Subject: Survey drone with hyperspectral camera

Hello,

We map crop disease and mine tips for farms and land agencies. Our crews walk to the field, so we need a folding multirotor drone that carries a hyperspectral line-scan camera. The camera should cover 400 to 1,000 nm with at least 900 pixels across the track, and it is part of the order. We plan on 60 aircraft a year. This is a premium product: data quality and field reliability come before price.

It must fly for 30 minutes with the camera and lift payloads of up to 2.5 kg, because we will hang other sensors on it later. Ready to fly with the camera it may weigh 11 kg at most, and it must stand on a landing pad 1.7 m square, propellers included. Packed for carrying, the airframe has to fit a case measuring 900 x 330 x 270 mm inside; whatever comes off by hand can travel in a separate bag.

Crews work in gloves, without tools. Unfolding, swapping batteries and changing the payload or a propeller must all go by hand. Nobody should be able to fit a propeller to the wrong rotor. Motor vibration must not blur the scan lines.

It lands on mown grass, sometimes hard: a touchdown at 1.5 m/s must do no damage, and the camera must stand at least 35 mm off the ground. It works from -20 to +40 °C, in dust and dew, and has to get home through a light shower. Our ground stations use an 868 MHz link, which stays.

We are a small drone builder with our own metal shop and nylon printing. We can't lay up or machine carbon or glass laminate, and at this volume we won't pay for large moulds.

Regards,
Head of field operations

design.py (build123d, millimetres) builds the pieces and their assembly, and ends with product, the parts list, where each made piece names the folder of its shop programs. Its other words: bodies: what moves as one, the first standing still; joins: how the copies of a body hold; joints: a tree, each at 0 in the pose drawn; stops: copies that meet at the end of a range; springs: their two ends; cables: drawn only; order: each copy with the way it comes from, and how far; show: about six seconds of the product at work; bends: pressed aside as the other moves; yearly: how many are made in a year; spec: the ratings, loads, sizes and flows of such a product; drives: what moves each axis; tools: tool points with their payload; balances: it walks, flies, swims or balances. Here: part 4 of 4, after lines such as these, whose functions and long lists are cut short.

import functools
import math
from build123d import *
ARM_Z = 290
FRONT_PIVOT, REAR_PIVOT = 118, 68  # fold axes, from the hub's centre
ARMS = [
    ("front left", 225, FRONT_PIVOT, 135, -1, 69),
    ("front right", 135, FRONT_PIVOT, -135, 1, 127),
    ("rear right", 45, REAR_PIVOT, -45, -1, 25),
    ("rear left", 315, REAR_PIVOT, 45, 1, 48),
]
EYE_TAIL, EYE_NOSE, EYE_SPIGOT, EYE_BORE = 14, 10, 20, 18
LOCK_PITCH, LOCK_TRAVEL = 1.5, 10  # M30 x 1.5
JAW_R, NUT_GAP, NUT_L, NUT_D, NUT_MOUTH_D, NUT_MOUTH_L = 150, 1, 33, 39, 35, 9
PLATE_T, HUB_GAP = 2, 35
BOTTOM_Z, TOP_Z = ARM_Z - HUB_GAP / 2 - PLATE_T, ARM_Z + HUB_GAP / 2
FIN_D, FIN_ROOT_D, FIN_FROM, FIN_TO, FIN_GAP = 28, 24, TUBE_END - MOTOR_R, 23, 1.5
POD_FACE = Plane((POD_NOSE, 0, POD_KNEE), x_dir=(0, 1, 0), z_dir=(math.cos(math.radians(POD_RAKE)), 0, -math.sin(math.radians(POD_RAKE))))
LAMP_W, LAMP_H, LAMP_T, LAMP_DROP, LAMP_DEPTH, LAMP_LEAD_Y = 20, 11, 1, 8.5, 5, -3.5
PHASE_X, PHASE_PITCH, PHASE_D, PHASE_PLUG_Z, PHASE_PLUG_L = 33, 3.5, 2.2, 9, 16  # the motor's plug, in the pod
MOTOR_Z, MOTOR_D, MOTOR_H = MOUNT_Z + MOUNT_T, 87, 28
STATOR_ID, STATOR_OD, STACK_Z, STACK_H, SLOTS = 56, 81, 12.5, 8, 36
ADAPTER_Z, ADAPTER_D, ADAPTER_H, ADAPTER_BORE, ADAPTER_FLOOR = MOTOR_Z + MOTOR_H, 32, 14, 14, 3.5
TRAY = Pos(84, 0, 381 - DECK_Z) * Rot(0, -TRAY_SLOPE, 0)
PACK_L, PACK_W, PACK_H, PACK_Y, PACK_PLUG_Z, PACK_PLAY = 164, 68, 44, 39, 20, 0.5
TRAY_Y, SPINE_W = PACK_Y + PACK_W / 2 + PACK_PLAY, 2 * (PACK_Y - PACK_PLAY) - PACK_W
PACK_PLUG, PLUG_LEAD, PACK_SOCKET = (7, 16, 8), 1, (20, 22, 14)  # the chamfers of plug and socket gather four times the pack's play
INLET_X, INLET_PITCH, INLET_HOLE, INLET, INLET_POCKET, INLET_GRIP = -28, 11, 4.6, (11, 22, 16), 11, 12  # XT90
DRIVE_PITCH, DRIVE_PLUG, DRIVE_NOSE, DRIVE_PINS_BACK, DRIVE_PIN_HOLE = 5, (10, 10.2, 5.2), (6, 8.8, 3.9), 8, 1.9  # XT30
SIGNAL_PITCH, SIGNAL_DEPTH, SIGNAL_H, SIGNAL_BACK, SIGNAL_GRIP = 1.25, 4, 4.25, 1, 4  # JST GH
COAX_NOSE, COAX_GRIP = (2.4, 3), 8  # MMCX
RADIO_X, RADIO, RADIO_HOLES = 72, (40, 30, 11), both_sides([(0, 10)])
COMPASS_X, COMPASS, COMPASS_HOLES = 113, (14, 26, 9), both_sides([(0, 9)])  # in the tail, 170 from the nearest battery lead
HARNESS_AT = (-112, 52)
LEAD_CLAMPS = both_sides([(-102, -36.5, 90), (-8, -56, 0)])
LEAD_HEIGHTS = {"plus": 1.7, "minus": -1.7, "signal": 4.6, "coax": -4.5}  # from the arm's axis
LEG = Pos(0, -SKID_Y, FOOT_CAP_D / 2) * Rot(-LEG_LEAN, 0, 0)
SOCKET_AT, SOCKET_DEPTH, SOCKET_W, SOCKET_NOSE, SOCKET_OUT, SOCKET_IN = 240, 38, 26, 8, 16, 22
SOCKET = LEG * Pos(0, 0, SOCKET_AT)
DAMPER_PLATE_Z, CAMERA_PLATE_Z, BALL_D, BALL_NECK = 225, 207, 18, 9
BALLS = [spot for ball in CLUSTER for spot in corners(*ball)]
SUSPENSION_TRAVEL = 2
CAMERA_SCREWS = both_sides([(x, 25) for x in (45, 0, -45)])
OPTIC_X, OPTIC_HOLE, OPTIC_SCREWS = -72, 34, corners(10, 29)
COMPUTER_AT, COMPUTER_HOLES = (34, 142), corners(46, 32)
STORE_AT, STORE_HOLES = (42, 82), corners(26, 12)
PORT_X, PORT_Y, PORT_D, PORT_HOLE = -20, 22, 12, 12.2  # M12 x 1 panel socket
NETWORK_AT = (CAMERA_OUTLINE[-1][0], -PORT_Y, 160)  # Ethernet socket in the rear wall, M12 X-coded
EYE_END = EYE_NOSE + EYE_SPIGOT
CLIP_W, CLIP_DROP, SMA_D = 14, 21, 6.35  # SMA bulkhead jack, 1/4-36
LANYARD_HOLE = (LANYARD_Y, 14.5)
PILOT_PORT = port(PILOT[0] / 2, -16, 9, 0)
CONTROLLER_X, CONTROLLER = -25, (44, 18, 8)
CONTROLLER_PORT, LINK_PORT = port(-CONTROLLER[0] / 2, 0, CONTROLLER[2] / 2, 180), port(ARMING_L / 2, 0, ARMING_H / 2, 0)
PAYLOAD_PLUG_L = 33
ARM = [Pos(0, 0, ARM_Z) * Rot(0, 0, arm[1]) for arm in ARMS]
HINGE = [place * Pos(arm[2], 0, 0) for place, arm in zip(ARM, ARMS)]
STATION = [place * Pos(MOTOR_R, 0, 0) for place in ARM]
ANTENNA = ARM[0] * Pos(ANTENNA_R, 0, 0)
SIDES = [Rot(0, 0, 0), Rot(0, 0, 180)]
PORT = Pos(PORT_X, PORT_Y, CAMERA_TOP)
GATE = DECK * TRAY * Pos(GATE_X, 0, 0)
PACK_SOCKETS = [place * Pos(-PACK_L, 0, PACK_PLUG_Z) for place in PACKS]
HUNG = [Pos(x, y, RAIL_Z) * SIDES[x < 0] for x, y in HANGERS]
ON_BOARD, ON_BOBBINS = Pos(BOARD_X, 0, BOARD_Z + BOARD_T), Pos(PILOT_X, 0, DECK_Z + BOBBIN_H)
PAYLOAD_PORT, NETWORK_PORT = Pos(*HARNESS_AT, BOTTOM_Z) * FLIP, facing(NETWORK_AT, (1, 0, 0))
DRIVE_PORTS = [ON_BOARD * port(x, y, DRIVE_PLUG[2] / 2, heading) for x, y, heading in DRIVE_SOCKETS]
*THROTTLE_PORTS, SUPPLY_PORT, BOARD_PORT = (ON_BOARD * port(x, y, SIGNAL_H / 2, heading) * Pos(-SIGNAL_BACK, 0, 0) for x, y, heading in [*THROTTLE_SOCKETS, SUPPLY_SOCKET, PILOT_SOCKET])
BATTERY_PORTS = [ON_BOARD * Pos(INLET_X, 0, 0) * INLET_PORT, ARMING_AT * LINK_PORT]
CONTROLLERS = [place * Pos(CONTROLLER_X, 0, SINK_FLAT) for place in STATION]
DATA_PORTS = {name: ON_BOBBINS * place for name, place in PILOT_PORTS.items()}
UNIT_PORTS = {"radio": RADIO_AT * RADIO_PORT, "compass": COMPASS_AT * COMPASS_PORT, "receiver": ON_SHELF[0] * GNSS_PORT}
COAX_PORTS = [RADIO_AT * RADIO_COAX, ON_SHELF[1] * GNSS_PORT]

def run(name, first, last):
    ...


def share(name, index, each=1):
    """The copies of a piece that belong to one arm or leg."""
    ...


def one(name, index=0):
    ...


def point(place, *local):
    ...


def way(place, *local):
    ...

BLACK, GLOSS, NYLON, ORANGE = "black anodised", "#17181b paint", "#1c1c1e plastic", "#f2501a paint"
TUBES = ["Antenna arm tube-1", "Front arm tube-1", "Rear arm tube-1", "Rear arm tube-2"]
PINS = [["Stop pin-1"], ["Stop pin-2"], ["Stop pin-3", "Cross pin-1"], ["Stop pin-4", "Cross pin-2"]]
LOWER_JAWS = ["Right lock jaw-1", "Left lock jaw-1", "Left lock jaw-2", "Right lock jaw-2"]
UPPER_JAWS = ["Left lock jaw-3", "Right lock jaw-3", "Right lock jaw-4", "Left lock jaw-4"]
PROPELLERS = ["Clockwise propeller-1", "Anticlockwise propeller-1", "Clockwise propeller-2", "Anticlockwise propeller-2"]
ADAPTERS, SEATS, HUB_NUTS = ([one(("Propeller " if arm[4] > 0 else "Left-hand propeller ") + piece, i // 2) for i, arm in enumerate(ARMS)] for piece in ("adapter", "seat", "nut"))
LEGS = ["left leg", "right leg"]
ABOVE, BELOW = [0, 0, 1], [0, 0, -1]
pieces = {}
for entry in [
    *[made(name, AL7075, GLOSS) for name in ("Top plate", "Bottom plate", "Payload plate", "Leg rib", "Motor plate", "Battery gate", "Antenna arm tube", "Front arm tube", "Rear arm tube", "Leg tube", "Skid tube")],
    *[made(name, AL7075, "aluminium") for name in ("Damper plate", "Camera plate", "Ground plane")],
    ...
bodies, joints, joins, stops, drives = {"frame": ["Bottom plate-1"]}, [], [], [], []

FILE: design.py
for i, (name, heading, pivot, fold, hand, blades) in enumerate(ARMS):
    bodies[f"{name} arm"] = [TUBES[i], *PINS[i]] + [copy for piece, each in {
        "Pivot eye": 1, "Pivot bush": 2, "Lock sleeve": 1, "Motor saddle": 1, "Clamp cap": 1, "Clamp screw": 4, "Keeper screw": 1, "Motor grommet": 4, "Damper sleeve": 4,
        "Damper screw, thread lock": 4, "Motor plate": 1, "Heat sink": 1, "Speed controller": 1, "Motor pod": 1, "Pod screw": 1, "Lamp board": 1, "Lamp lens": 1, "Lead cowl": 1,
        "Motor base": 1, "Motor screw, thread lock": 4, "Motor stator": 1, "Bearing outer ring": 2, "Outer bearing spacer": 1, "Bearing keeper": 1, "Motor plug": 1,
        "Controller plug": 1}.items() for copy in share(piece, i, each)]
    bodies[f"{name} nut"] = [one("Lock nut", i), one("Lock O-ring", i)]
    bodies[f"{name} rotor"] = [PROPELLERS[i], ADAPTERS[i], SEATS[i], HUB_NUTS[i]] + [copy for piece, each in {
        "Bearing inner ring": 2, "Bearing wave spring": 1, "Motor magnet ring": 1, "Motor bell": 1, "Motor shaft": 1, "Thrust washer": 1, "Shaft screw, thread lock": 1,
        "Adapter screw, thread lock": 4, "Drive pin": 2, "Propeller O-ring": 1, "Propeller plate": 1, "Propeller screw, thread lock": 4}.items() for copy in share(piece, i, each)]
    joins += [[a, b, how] for a, others, how in [
        (TUBES[i], [one("Pivot eye", i), one("Lock sleeve", i)], "glue"), (TUBES[i], PINS[i], "press"), (one("Pivot eye", i), share("Pivot bush", i, 2), "press"),
        (TUBES[i], [one("Motor saddle", i), one("Clamp cap", i)], "clamp"), (one("Heat sink", i), [one("Speed controller", i)], "glue"),
        (one("Motor pod", i), [one("Lamp board", i), one("Lamp lens", i)], "glue"), (one("Motor base", i), [one("Motor stator", i), one("Lead cowl", i)], "glue"),
        (one("Motor base", i), share("Bearing outer ring", i, 2), "press"), (one("Motor bell", i), [one("Motor magnet ring", i)], "glue"),
        (one("Motor bell", i), [one("Motor shaft", i)], "press"), (ADAPTERS[i], share("Drive pin", i, 2), "press"),
        (LOWER_JAWS[i], share("Jaw dowel", i, 2), "press"), (UPPER_JAWS[i], share("Jaw dowel", i + 4, 2), "press"),
        ("Power board-1", [one("Drive socket", i), one("Throttle socket", i)], "solder")] for b in others]
    drives.append({"joint": f"{name} rotor", "by": [one("Motor stator", i), one("Motor magnet ring", i)], "rated": 1.3, "peak": 2.5, "speed": 21000, "brake": False})
bodies["front left arm"] += ["Antenna clip-1", "Antenna jack-1", "Antenna plug-1", "Antenna whip-1"]

UNLOCK = 360 * LOCK_TRAVEL / LOCK_PITCH


def parked(i, heading):
    """The turn that sets a propeller's blades to a heading."""
    hand, blades = ARMS[i][4:]
    return hand * (heading - blades) % 180


for i, (name, heading, pivot, fold, hand, blades) in enumerate(ARMS):
    # The rear arm of a side folds first. Listed is the fold of one side with parked propellers; to fold both for carrying, they come off by their nuts
    rear, other = (3, 2) if fold > 0 else (2, 3)
    first = {f"{name} lock": UNLOCK, f"{name} rotor": parked(i, heading + 90), f"{ARMS[other][0]} rotor": parked(other, 0)}
    if pivot == FRONT_PIVOT:
        first |= {f"{ARMS[rear][0]} lock": UNLOCK, f"{ARMS[rear][0]} rotor": parked(rear, ARMS[rear][1] + 90), f"{ARMS[rear][0]} fold": abs(ARMS[rear][3])}
    joints += [
        {"name": f"{name} fold", "type": "hinge", "on": "frame", "moves": f"{name} arm", "at": point(HINGE[i], 0, 0, 0), "axis": [0, 0, math.copysign(1, fold)],
         "range": [0, abs(fold)], "after": first, "holds_by": [one("Lock nut", i), LOWER_JAWS[i]]},
        # run off its thread, the nut stays on the tube
        {"name": f"{name} lock", "type": "screw", "on": f"{name} arm", "moves": f"{name} nut", "at": point(ARM[i], JAW_R, 0, 0), "axis": way(ARM[i], 1, 0, 0),
         "pitch": LOCK_PITCH, "range": [0, 360 * (NUT_L - NUT_MOUTH_L + 2) / LOCK_PITCH], "comes_out": True},
        {"name": f"{name} rotor", "type": "hinge", "on": f"{name} arm", "moves": f"{name} rotor", "at": point(STATION[i], 0, 0, ADAPTER_Z), "axis": [0, 0, hand]},
    ]
    side = int(fold < 0)
    folded = [TUBES[i], one("Fold buffer", side)] if pivot == FRONT_PIVOT else [one("Lock sleeve", i), one("Hub spacer", 6 + side)]
    stops += [{"joint": f"{name} fold", "at": 0, "between": [one("Stop pin", i), LOWER_JAWS[i]]}, {"joint": f"{name} fold", "at": abs(fold), "between": folded},
              {"joint": f"{name} lock", "at": 0, "between": [one("Lock nut", i), LOWER_JAWS[i]]}]

for i, name in enumerate(LEGS):
    bodies[name] = [one(piece, i) for piece in ("Leg tube", "Leg collar", "Leg strap", "Skid tee", "Skid tube")] + share("Skid cap", i, 2)
    joins += [[one("Leg tube", i), one("Leg collar", i), "glue"], [one("Leg tube", i), one("Skid tee", i), "glue"], [one("Skid tee", i), one("Skid tube", i), "glue"],
              *[[one("Skid tube", i), cap, "press"] for cap in share("Skid cap", i, 2)]]
    joints.append({"name": f"{name} release", "type": "slide", "on": "frame", "moves": name, "at": point(SIDES[i] * SOCKET, 0, 0, 0), "axis": way(SIDES[i] * SOCKET, 0, 0, -1),
                   "range": [0, SOCKET_DEPTH + 2], "comes_out": True, "lifted": True, "holds_by": [one("Leg strap", i), one("Strap stud", i)]})
    stops.append({"joint": f"{name} release", "at": 0, "between": [one("Leg collar", i), one("Leg socket", i)]})

bodies["camera"] = ["Camera plate-1", "Camera body-1", "Left camera cover-1", "Right camera cover-1", "Spectrograph-1", "Lens barrel-1", "Lens focus ring-1", "Lens front element-1",
                    "Camera computer-1", "Navigation unit-1", "Data store-1", "Camera socket-1", "Ethernet socket-1", "Camera plug-1", "Lens seal-1",
                    *run("Socket nut", 1, 2), *run("Cover gasket", 1, 2),
                    *run("Camera spacer", 1, 6), *run("Camera screw", 1, 6), *run("Cover screw", 1, 16), *run("Spectrograph screw", 1, 4), *run("Unit screw", 1, 12)]
# The balls let the camera float every way, and the tethers keep it if they tear; only its upright travel is listed
joints.append({"name": "camera suspension", "type": "slide", "on": "frame", "moves": "camera", "at": [0, 0, CAMERA_PLATE_Z], "axis": ABOVE,
               "range": [-SUSPENSION_TRAVEL, SUSPENSION_TRAVEL], "holds_by": ["Damper ball-1", "Camera plate-1"]})

INSERT_HOSTS = ["Nose frame-1"] * 2 + ["Battery tray-1"] * 4 + run("Lead clamp", 1, 4)
PLUGGED = {"Camera plug": ["Camera socket-1"], "Payload plug": ["Payload socket-1"], "Main plug": ["Main socket-1", "Arming socket-1"], "Supply plug": ["Supply socket-1"],
           "Drive plug": run("Drive socket", 1, 4), "Throttle plug": run("Throttle socket", 1, 4), "Controller plug": run("Speed controller", 1, 4),
           "Autopilot plug": ["Autopilot socket-1", "Autopilot-1"], "Coaxial plug": ["Radio modem-1", "Satellite antenna-1"],
           "Data plug": ["Autopilot-1"] * len(DATA_PORTS) + ["Radio modem-1", "Compass-1", "Satellite receiver-1"]}
# Listed as press: inserts are set hot, balls and grommets are buttoned into their holes, and plugs grip or latch
joins += [
    ["Antenna arm tube-1", "Antenna clip-1", "glue"], ["Antenna clip-1", "Antenna jack-1", "glue"],
    *[[one("Hub spacer", 2 + side), one("Fold buffer", side), "press"] for side in (0, 1)],
    *[["Battery gate-1", copy, "glue"] for copy in run("Gate pad", 1, 2)],
    *[[host, one(plug, k), "press"] for plug, hosts in PLUGGED.items() for k, host in enumerate(hosts)],
    *[["Power board-1", copy, "solder"] for copy in ("Main socket-1", "Supply socket-1", "Autopilot socket-1")],
    *[[host, one("Threaded insert", k), "press"] for k, host in enumerate(INSERT_HOSTS)], ["Battery tray-1", "Gate insert-1", "press"],
    ["Tray post-1", "Right battery bracket-1", "glue"], ["Tray post-2", "Left battery bracket-1", "glue"],
    *[["Ground plane-1", copy, "glue"] for copy in ("Satellite receiver-1", "Satellite antenna-1")], *[["Battery tray-1", copy, "glue"] for copy in run("Pack socket", 1, 2)],
    *[["Camera body-1", copy, "glue"] for copy in ("Lens seal-1", *run("Cover gasket", 1, 2))],
    *[[one("Payload rail", k // 2), one("Rail plug", k), "glue"] for k in range(4)], *[[one("Rail saddle", k), one("Rail grommet", k), "press"] for k in range(4)],
    *[[one("Payload rail", int(k in (1, 2))), one(piece, k), how] for k in range(4) for piece, how in (("Rail grommet", "press"), ("Rail hanger", "clamp"))],
    *[[copy, "Damper plate-1", "press"] for copy in run("Damper ball", 1, 12)], *[[copy, "Damper plate-1", "tie"] for copy in run("Tether", 1, 8)],
]


# ---------------------------------------------------------------- order of assembly
def put(copies, comes_from=None, travel=30, **more):
    step = {"put": [copies] if isinstance(copies, str) else copies, **more}
    return step | {"from": comes_from, "travel": travel} if comes_from else step


def group(name, *steps):
    return {"group": name, "steps": list(steps)}


def arm_root(i):
    """The arm's leads, with their plugs, are drawn through before the pins go in."""
    inward = way(ARM[i], -1, 0, 0)
    bushes, springs = (share(piece, i, 2) for piece in ("Pivot bush", "Pivot disc spring"))
    shims = share("Long pivot shim" if ARMS[i][2] == FRONT_PIVOT else "Pivot shim", i % 2, 2)
    return [group(f"arm root {i + 1}", put(TUBES[i]), put(one("Lock sleeve", i), inward, 120), put(one("Pivot eye", i), inward, 40), put(PINS[i], ABOVE),
                  put(bushes[0], BELOW, 10), put(bushes[1], ABOVE, 10)),
            *[put(copy, ABOVE, 45) for copy in (springs[0], shims[0], f"@arm root {i + 1}", shims[1], springs[1])]]


def arm_tip(i):
    out, n = way(ARM[i], 1, 0, 0), i + 1
    outer, inner = share("Bearing outer ring", i, 2), share("Bearing inner ring", i, 2)
    antenna = [put("Antenna clip-1", out, 240), put("Antenna jack-1", BELOW, 15), put(["Antenna plug-1", "Antenna whip-1"], BELOW, 15)] if i == 0 else []
    return [
        group(f"nut {n}", put(one("Lock nut", i)), put(one("Lock O-ring", i), out, 15)), put(f"@nut {n}", out, 450), *antenna,
        group(f"controller {n}", put(one("Heat sink", i)), put(one("Speed controller", i), ABOVE, 20), put(one("Controller plug", i), way(ARM[i], -1, 0, 0), 15)),
        put(f"@controller {n}", out, 80),
        group(f"saddle {n}", put(one("Motor saddle", i)), put(share("Motor grommet", i, 4), ABOVE, 15), put(share("Damper sleeve", i, 4), BELOW, 20)),
        put(f"@saddle {n}", ABOVE), put(one("Keeper screw", i), ABOVE),
        put(one("Clamp cap", i), BELOW), put(share("Clamp screw", i, 4), BELOW),
        group(f"bell {n}", put(one("Motor bell", i)), put(one("Motor shaft", i), ABOVE), put(one("Motor magnet ring", i), BELOW)),
        group(f"motor {n}", put(one("Motor base", i)), put([outer[1], inner[1]], BELOW), put(one("Outer bearing spacer", i), BELOW),
              put([outer[0], inner[0]], BELOW), put(one("Bearing keeper", i), BELOW), put(one("Bearing wave spring", i), ABOVE),
              put(one("Motor stator", i), ABOVE), put(f"@bell {n}", ABOVE), put(one("Thrust washer", i), BELOW), put(one("Shaft screw, thread lock", i), BELOW),
              put(one("Lead cowl", i), BELOW), put(one("Motor plate", i), BELOW), put(share("Motor screw, thread lock", i, 4), BELOW),
              put(ADAPTERS[i], ABOVE), put(share("Adapter screw, thread lock", i, 4), ABOVE), put(share("Drive pin", i, 2), ABOVE), put(one("Propeller O-ring", i), ABOVE, 15)),
        put(f"@motor {n}", ABOVE), put(share("Damper screw, thread lock", i, 4), BELOW), put(one("Motor plug", i), out),
        group(f"pod {n}", put(one("Motor pod", i)), put(one("Lamp board", i), way(STATION[i] * POD_FACE.location, 0, 0, 1), 15), put(one("Lamp lens", i), way(STATION[i] * POD_FACE.location, 0, 0, 1), 15)),
        put(f"@pod {n}", out), put(one("Pod screw", i), out),
    ]


def propeller(i):
    return [group(f"propeller {i + 1}", put(SEATS[i]), put(HUB_NUTS[i], ABOVE), put(PROPELLERS[i], ABOVE), put(one("Propeller plate", i), ABOVE),
                  put(share("Propeller screw, thread lock", i, 4), ABOVE)), put(f"@propeller {i + 1}", ABOVE)]


def leg(i):
    up, down = way(SIDES[i] * LEG, 0, 0, 1), way(SIDES[i] * LEG, 0, 0, -1)
    ends, caps = [way(SIDES[i], 1, 0, 0), way(SIDES[i], -1, 0, 0)], share("Skid cap", i, 2)
    return [group(LEGS[i], put(one("Leg tube", i)), put(one("Leg collar", i), up, 70), put(one("Leg strap", i), down, 270), put(one("Skid tee", i), down, 40),
                  put(one("Skid tube", i), ends[0], 240), put(caps[0], ends[0], 40), put(caps[1], ends[1], 40)), put(f"@{LEGS[i]}", down, 70)]


def plug_in(copy, place):
    return put(copy, way(place, 1, 0, 0), 12)


LEFT, RIGHT, AFT, FORE = [0, -1, 0], [0, 1, 0], [1, 0, 0], [-1, 0, 0]
TRAY_AFT, TRAY_FORE = way(TRAY, 1, 0, 0), way(TRAY, -1, 0, 0)
order = [
    put("Bottom plate-1"), put(LOWER_JAWS, ABOVE), put(run("Jaw dowel", 1, 8), BELOW), put(run("Jaw screw, thread lock", 1, 12), BELOW),
    put(run("Pivot post", 1, 4), ABOVE), put(run("Pivot screw, thread lock", 1, 4), BELOW),
    put(run("Hub spacer", 1, 14), ABOVE), put(run("Hub screw, thread lock", 1, 8), BELOW), put(run("Fold buffer", 1, 2), ABOVE),
    put(run("Waist post", 1, 2), ABOVE), put(run("Waist screw", 1, 2), BELOW),
    *[step for k in range(4) for step in (group(f"lead clamp {k + 1}", put(one("Lead clamp", k)), put(one("Threaded insert", 6 + k), BELOW)), put(f"@lead clamp {k + 1}", ABOVE, 45))],
    put(["Radio modem-1", "Compass-1", "Arming socket-1"], ABOVE, 45), put(run("Avionics screw", 1, 10), BELOW),
    put("Board pan-1", ABOVE, 45), put(run("Board standoff", 1, 4), ABOVE), put(run("Standoff nut", 1, 4), BELOW), put("Payload socket-1", BELOW), put("Socket nut-3", ABOVE),
    group("undercarriage", put("Payload plate-1"), put(run("Leg socket", 1, 2), BELOW), put(run("Socket screw, thread lock", 1, 8), ABOVE),
          put("Leg rib-1", AFT), put("Leg rib-2", FORE), put(run("Rib screw, thread lock", 1, 6), AFT), put(run("Rib screw, thread lock", 7, 12), FORE),
          *[put(one(piece, i), way(SIDES[i] * LEG, 0, -1, 0), 15) for i in (0, 1) for piece in ("Strap stud", "Stud screw")],
          put(run("Rail saddle", 1, 4), BELOW), put(run("Saddle screw, thread lock", 1, 8), ABOVE), put(run("Rail grommet", 1, 2), RIGHT), put(run("Rail grommet", 3, 4), LEFT)),
    put(run("Payload spacer", 1, 6), BELOW), put("@undercarriage", BELOW), put(run("Payload plate screw", 1, 6), BELOW),
    group("board", put("Power board-1"), put(["Main socket-1", "Supply socket-1", "Autopilot socket-1", *run("Drive socket", 1, 4), *run("Throttle socket", 1, 4)], ABOVE)),
    put("@board", ABOVE, 50), put("Board lid-1", ABOVE, 50), put(run("Board screw", 1, 4), ABOVE, 45),
    *[step for i in range(4) for step in arm_root(i)],
    # while the hub is open, the leads are pressed into their clamps and plugged in
    *[plug_in(one(piece, i), places[i]) for piece, places in (("Drive plug", DRIVE_PORTS), ("Throttle plug", THROTTLE_PORTS)) for i in range(4)],
    plug_in("Supply plug-1", SUPPLY_PORT), plug_in("Autopilot plug-1", BOARD_PORT), plug_in("Coaxial plug-1", COAX_PORTS[0]), put(run("Data plug", 7, 8), ABOVE),
    *[group(f"{side} bracket", put(f"{side.title()} battery bracket-1"), put(one("Tray post", k), ABOVE, 80)) for k, side in enumerate(("right", "left"))],
    group("deck", put("Top plate-1"), put(UPPER_JAWS, BELOW), put(run("Jaw dowel", 9, 16), ABOVE), put(run("Jaw screw, thread lock", 13, 24), ABOVE),
          put("@right bracket", ABOVE), put("@left bracket", ABOVE),
          put(run("Bracket screw", 1, 2), BELOW), put(run("Autopilot mount", 1, 4), ABOVE), put(run("Avionics screw", 11, 14), BELOW)),
    put("@deck", ABOVE), put(run("Pivot screw, thread lock", 5, 8), ABOVE), put(run("Hub screw, thread lock", 9, 16), ABOVE), put(run("Deck screw", 1, 2) + run("Waist screw", 3, 4), ABOVE),
    put("Autopilot-1", ABOVE), put(run("Avionics screw", 15, 18), ABOVE), put(["Autopilot plug-2", *run("Data plug", 1, 2)], AFT), put("Data plug-3", RIGHT),
    group("nose", put("Nose frame-1"), put("Threaded insert-1", LEFT), put("Threaded insert-2", RIGHT)), put("@nose", ABOVE, 50), put(run("Deck screw", 3, 4), ABOVE, 60),
    group("tray", put("Battery tray-1"), put("Threaded insert-3", LEFT), put("Threaded insert-4", RIGHT), put(run("Threaded insert", 5, 6), ABOVE), put("Gate insert-1", TRAY_AFT),
          put(run("Pack socket", 1, 2), TRAY_FORE), put("Ground plane-1", ABOVE), put(run("Ground plane screw", 1, 2), ABOVE),
          put(["Satellite receiver-1", "Satellite antenna-1"], ABOVE), put(["Data plug-9", "Coaxial plug-2"], BELOW)),
    put("@tray", ABOVE, 80), put(run("Deck screw", 5, 6), ABOVE, 60), put(run("Tray screw", 1, 2), ABOVE),
    put("Main plug-2", path=[[14, 0, 0], [0, 0, 23], [35, 0, 0], [0, 0, 20], [220, 0, 0]]), put("Main plug-1", path=[[0, 0, 30], [220, 0, 0]]),
    put("Data plug-4", RIGHT), put("Data plug-5", LEFT), put("Data plug-6", ABOVE, 12),
    *[step for i in range(4) for step in arm_tip(i)],
    group("camera", put("Camera body-1"), put("Spectrograph-1", LEFT, 90), put(run("Spectrograph screw", 1, 4), BELOW),
          put("Ethernet socket-1", AFT), put("Socket nut-2", FORE, 12),
          put(["Camera computer-1", "Data store-1"], LEFT, 50), put(run("Unit screw", 1, 4) + run("Unit screw", 9, 12), LEFT, 50),
          put("Navigation unit-1", RIGHT, 50), put(run("Unit screw", 5, 8), RIGHT, 50), put("Camera socket-1", ABOVE), put("Socket nut-1", BELOW, 12),
          put("Cover gasket-1", LEFT), put("Left camera cover-1", LEFT), put(run("Cover screw", 1, 8), LEFT),
          put("Cover gasket-2", RIGHT), put("Right camera cover-1", RIGHT), put(run("Cover screw", 9, 16), RIGHT),
          put("Lens seal-1", BELOW, 80), put(["Lens barrel-1", "Lens focus ring-1", "Lens front element-1"], BELOW, 80),
          put(run("Camera spacer", 1, 6), ABOVE), put("Camera plate-1", ABOVE), put(run("Camera screw", 1, 6), ABOVE), put("Camera plug-1", ABOVE)),
    group("payload", put("Damper plate-1"), put(run("Rail hanger", 1, 4), ABOVE), put(run("Hanger screw, thread lock", 1, 8), BELOW),
          *[put(one("Hanger thumb screw", k), way(place, 1, 0, 0)) for k, place in enumerate(HUNG)],
          put(run("Damper ball", 1, 12), BELOW), put("@camera", BELOW), put(run("Tether", 1, 8), in_place="tied")),
    put("@payload", BELOW, 60),
    *[step for k in (0, 1) for step in (group(f"rail {k + 1}", put(one("Payload rail", k)), put(one("Rail plug", 2 * k), RIGHT), put(one("Rail plug", 2 * k + 1), LEFT)),
                                        put(f"@rail {k + 1}", LEFT, 320))],
    put("Payload plug-1", BELOW, 10), *leg(0), *leg(1),
    put("Canopy-1", [-0.6, 0, 0.8], 170), put(["Canopy screw-1", "Canopy screw-3"], LEFT), put(["Canopy screw-2", "Canopy screw-4"], RIGHT),
    put(run("Battery pack", 1, 2), TRAY_AFT, 200),
    group("gate", put("Battery gate-1"), put(run("Gate pad", 1, 2), TRAY_FORE, 10), put("Gate wave washer-1", TRAY_AFT), put("Gate thumb screw-1", TRAY_AFT)), put("@gate", TRAY_AFT, 40),
    *[step for i in range(4) for step in propeller(i)],
    # nothing is live until the key closes the packs' series link
    put("Arming key-1", FORE),
]

# ---------------------------------------------------------------- wiring
# 44.4 V (50.4 V full): two fused 6S packs in series through the arming key, which cuts the drives; 10 AWG in close pairs; 19 A in hover, 60 A for a minute, 90 A for seconds.
#   Power board: shunt, surge diode and bulk capacitors, then a twisted 14 AWG pair in each arm to its speed controller, and three phase leads through a plug to the stator.
#   Each controller gives the windings 27 A at most, and is set to draw no more than 22 A from the packs, which are rated 100 A.
#   Each pack reports its cells, charge and temperature over an isolated CAN lead. The autopilot won't arm on unequal packs and lands on the weaker one's reserve;
#   in flight a pack's protection only warns, and its fuse alone can open.
# 5 V, twice 2 A, from two fused converters on the power board, each of which can fly the craft: autopilot, and through it radio, compass and satellite receiver.
#   Each controller feeds its own lamp with 5 V.
# 24 V, 1 A, from a third: the camera's computer, which feeds spectrograph, navigation unit and store. The payload's cable also carries the autopilot's serial
#   and trigger lines and the coaxial lead of the navigation unit's antenna. The survey is read out at the Ethernet socket.
# The autopilot's four throttle lines pass the power board into the signal leads. The motors have no brake or encoder: the controllers read the windings.
def lead(diameter, finish, *route):
    """A cable through (body, place, x, y, z), with its corners bent round."""
    spots, through = [(place * Pos(*local)).position for _, place, *local in route], []
    runs = [(b - a).normalized() for a, b in zip(spots, spots[1:])]
    through.append((route[0][0], spots[0], runs[0]))
    for (body, *_), corner, before, after in zip(route[1:], spots[1:], runs, runs[1:]):
        turn, radius = math.radians(before.get_angle(after)), 3.3 * diameter
        if turn < 0.05:
            through.append((body, corner, after))
            continue
        back, middle = radius * math.tan(turn / 2), corner + (after - before).normalized() * radius * (1 / math.cos(turn / 2) - 1)
        through += [(body, corner - before * back, before), *[(body, middle, (before + after).normalized())] * (turn > 1), (body, corner + after * back, after)]
    through.append((route[-1][0], spots[-1], runs[-1]))
    return {"d": diameter, "finish": finish, "through": [[body, [round(v, 2) for v in spot], [round(v, 4) for v in run]] for body, spot, run in through]}


RED_WIRE, BLACK_WIRE, WORLD = "#8e1c18 rubber", "black rubber", Pos(0, 0, 0)


def fixed(*spots, body="frame"):
    return [(body, WORLD, *spot) for spot in spots]


def signal_lead(diameter, start, spots, end):
    """From one latching plug to another."""
    return lead(diameter, BLACK_WIRE, ("frame", start, SIGNAL_GRIP, 0, 0), *fixed(*spots), ("frame", end, SIGNAL_GRIP, 0, 0))


def from_board(i, wire):
    """From the plug at the board's edge round to the lead clamp."""
    place = THROTTLE_PORTS[i] * Pos(SIGNAL_GRIP, 0, 0) if wire == "signal" else DRIVE_PORTS[i] * Pos(DRIVE_PLUG[0], DRIVE_PITCH / (-2 if wire == "plus" else 2), 0)
    (x, y, z), height = place.position, ARM_Z + LEAD_HEIGHTS[wire]
    if ARMS[i][2] == FRONT_PIVOT:
        return fixed((x, y, z), point(place, 3, 0, 0), (LEAD_CLAMPS[0][0], y, height))
    lane = math.copysign(LEAD_CLAMPS[2][1], y)
    return fixed((x, y, z), point(place, 3, 0, 0), (x, lane, height)) if wire == "signal" else fixed((x, y, z), (x, lane, z), (LEAD_CLAMPS[2][0] - 7, lane, height))


def into_arm(i, wire):
    """Through the lead clamp, in a loop for the fold, then past the pivot post and the pins."""
    name, _, pivot, fold, _, _ = ARMS[i]
    height, (x, y) = LEAD_HEIGHTS[wire], (LEAD_CLAMPS[0][0], -51) if pivot == FRONT_PIVOT else (8, LEAD_CLAMPS[2][1])
    beside = math.copysign(5.9 if abs(height) > 3 else 6.3, fold)
    return fixed((x, math.copysign(1, fold) * y, ARM_Z + height)) + [(f"{name} arm", HINGE[i], along, beside, height) for along in (-EYE_TAIL - 17, -EYE_TAIL, EYE_END + 50)]


cables = []
for i, (name, *_) in enumerate(ARMS):
    # 80 mm of slack in the tube let the controller be drawn out and unplugged
    arm, inlet, plug = f"{name} arm", CONTROLLER_X - CONTROLLER[0] / 2, CONTROLLERS[i] * CONTROLLER_PORT * Pos(DRIVE_PLUG[0], 0, 0)
    for wire, diameter, finish, t in (("plus", 3.2, RED_WIRE, 4.5), ("minus", 3.2, BLACK_WIRE, -4.5), ("signal", 2.2, BLACK_WIRE, 0)):
        cables.append(lead(diameter, finish, *from_board(i, wire), *into_arm(i, wire), (arm, plug, 40, t, 0), (arm, plug, 0, t, 0)))
    for k in (-1, 0, 1):
        pole, middle = (PHASE_X, PHASE_PITCH * k), PHASE_PLUG_Z + PHASE_PLUG_L / 2
        for phase in ([(inlet + CONTROLLER[0], 2.7 * k, 0), (FIN_TO + 1, 2.7 * k, 0), (*pole, 0), (*pole, middle)], [(*pole, middle), (*pole, MOTOR_Z + STACK_Z - 2.5)]):
            cables.append(lead(PHASE_D, BLACK_WIRE, *[(arm, STATION[i], *spot) for spot in phase]))
    cables.append(lead(1.4, BLACK_WIRE, (arm, STATION[i], inlet + CONTROLLER[0], 0, -2.7), (arm, STATION[i], 27, 0, -2.7), (arm, STATION[i] * POD_FACE.location, 0, LAMP_LEAD_Y - LAMP_DROP, -LAMP_DEPTH)))
for socket, side, name, finish in zip(PACK_SOCKETS, (-1, 1), ("left pack", "right pack"), (RED_WIRE, BLACK_WIRE)):
    y, (main_plug, link_plug) = side * INLET_PITCH / 2, (place * Pos(INLET_GRIP, side * INLET_PITCH / 2, 0) for place in BATTERY_PORTS)
    main, link = ([("frame", socket, x, -side * inward, 0) for inward in (PACK_SOCKET[1] / 2, PACK_Y - INLET_PITCH / 2)] for x in (-11, -16.6))
    cables.append(lead(5.2, finish, *main, *fixed((-81, y, 335)), ("frame", main_plug, 10, 0, 0), ("frame", main_plug, 0, 0, 0)))
    cables.append(lead(5.2, BLACK_WIRE, *link, *fixed((-78.5, y, 314), (-78.5, y, link_plug.position.Z)), ("frame", link_plug, 0, 0, 0)))
    cables.append(lead(2, BLACK_WIRE, *[("frame", socket, -17, 0, -PACK_SOCKET[2] / 2 - drop) for drop in (0, 4)], *[("frame", DATA_PORTS[name], SIGNAL_GRIP + out, 0, 0) for out in (8, 0)]))
SUPPLY_PIN, SERIAL_PIN, COAX_PIN = ((HARNESS_AT[0] + x, HARNESS_AT[1] + y) for x, y in ((2, -1.5), (-4, 0), (0, 3)))
PAYLOAD_PINS_Z = BOTTOM_Z + 12

cables += [
    signal_lead(3, ON_BOBBINS * PILOT_PORT, [(-70, -16, 330.5), (-70, -16, 303), (26, -7, 303), point(BOARD_PORT, 15, 0, 0)], BOARD_PORT),
    signal_lead(2.5, DATA_PORTS["radio"], [(-74, 17, 328), (-74, 17, 297), (RADIO_X - 8, 6, 297)], UNIT_PORTS["radio"]),
    signal_lead(2.5, DATA_PORTS["compass"], [(-70, 17, 333.5), (-70, 17, 300.5), (COMPASS_X, 0, 300.5)], UNIT_PORTS["compass"]),
    signal_lead(2.5, DATA_PORTS["receiver"], [], UNIT_PORTS["receiver"]),
    lead(1.8, "#7a6a58 rubber", ("frame", COAX_PORTS[0], COAX_GRIP, 0, 0), *fixed((36, -8, 276), (36, -12, 299), (20, -40, 299), (-30, -40, 289), (-79, -40, 286), (-86, -22, 276),
                                                                                  (LEAD_CLAMPS[0][0], -22, ARM_Z + LEAD_HEIGHTS["coax"])),
         *into_arm(0, "coax"), *[("front left arm", ANTENNA, *spot) for spot in ((-30, 0, -3), (0, 0, -3), (0, 0, 7 - CLIP_DROP))]),
    lead(3, BLACK_WIRE, *[("frame", SUPPLY_PORT, out, 0, 0) for out in (SIGNAL_GRIP, 15)], *fixed((26, 14, 304), (-72, 40, 302), (*SUPPLY_PIN, 302), (*SUPPLY_PIN, PAYLOAD_PINS_Z))),
    lead(2.5, BLACK_WIRE, ("frame", DATA_PORTS["camera"], SIGNAL_GRIP, 0, 0), *fixed((*SERIAL_PIN, DATA_PORTS["camera"].position.Z), (*SERIAL_PIN, PAYLOAD_PINS_Z))),
    lead(1.8, BLACK_WIRE, *[("frame", COAX_PORTS[1], out, 0, 0) for out in (COAX_GRIP, 16)], *fixed((*COAX_PIN, 356), (*COAX_PIN, PAYLOAD_PINS_Z))),
    lead(5, BLACK_WIRE, ("frame", PAYLOAD_PORT, 0, 0, PAYLOAD_PLUG_L), *fixed((*HARNESS_AT, 217)), ("camera", PORT, -45, 0, 20), ("camera", PORT, -16, 0, 20)),
    # the gate's lanyard, knotted behind its two holes
    lead(1, NYLON, *[("frame", GATE, *spot) for spot in ((0, *LANYARD_HOLE), (10, *LANYARD_HOLE), (10, -TRAY_Y - 7, 13), (0, -TRAY_Y - 7, 13), (0, -TRAY_Y, 13))]),
    *[lead(diameter, BLACK_WIRE, *fixed(*spots, body="camera")) for diameter, spots in (
        (2.5, [(PORT_X - 2, PORT_Y, 185), (PORT_X - 2, PORT_Y, 172), (-40, PORT_Y, 172), (-40, -18, 172), (-40, -18, 150), (-8, -18, 150)]),
        (1.8, [(PORT_X + 3, PORT_Y, 185), (PORT_X + 3, PORT_Y, 160), (4, 14, 160), (28, 14, 160)]),
        (4, [(NETWORK_AT[0] - 12, *NETWORK_AT[1:]), (COMPUTER_AT[0] + 42, *NETWORK_AT[1:])]),
        (4, [(OPTIC_X + 22, -10, 163), (-8, -10, 163)]),
        (2.5, [(28, 10, 135), (-32, 10, 135), (-32, -12, 135), (-8, -12, 135)]),
        (2.5, [(STORE_AT[0], -8, STORE_AT[1] + 15), (STORE_AT[0], -8, COMPUTER_AT[1] - 33)]))],
]

SPUN = {f"{arm[0]} rotor": 1440 + parked(i, arm[1]) for i, arm in enumerate(ARMS)}
SWUNG = {"front left fold": 70, "front right fold": 70, "rear right fold": 25, "rear left fold": 25}
show = [
    {"move": {name: turn - 720 for name, turn in SPUN.items()} | {"camera suspension": -1}, "seconds": 1.6, "steady": True},
    {"move": SPUN | {"camera suspension": 0}, "seconds": 1.6, "steady": True},
    {"move": {f"{arm[0]} lock": UNLOCK for arm in ARMS}, "seconds": 0.6},
    {"move": SWUNG, "seconds": 1.2},
    {"move": dict.fromkeys(SWUNG, 0), "seconds": 1.2},
    {"move": {f"{arm[0]} lock": 0 for arm in ARMS}, "seconds": 0.6},
]

product = {
    "name": "Folding survey quadcopter drone with hyperspectral camera",
    "yearly": 60,
    "pieces": pieces,
    "bodies": bodies,
    "joins": joins,
    "joints": joints,
    "stops": stops,
    "bends": [[one("Leg strap", i), one(piece, i)] for i in (0, 1) for piece in ("Strap stud", "Stud screw")],
    "springs": [{"copy": one("Damper ball", k), "from": ["frame", [x, y, DAMPER_PLATE_Z]], "to": ["camera", [x, y, CAMERA_PLATE_Z + PLATE_T]]} for k, (x, y) in enumerate(BALLS)],
    "drives": drives,
    # of the 2.5 kg that the mount is rated for, the camera as drawn takes 2.05
    "tools": [{"on": "Camera plate-1", "at": [*CAMERA_SCREWS[0], CAMERA_PLATE_Z], "payload_kg": 0.45}],
    "balances": True,
    "order": order,
    "cables": cables,
    "show": show,
    "spec": {"grams": 9300, "volts": 44.4, "watts": 800, "run_hours": 0.5, "use": "vehicle, outdoor", "celsius": [-20, 40]},
}
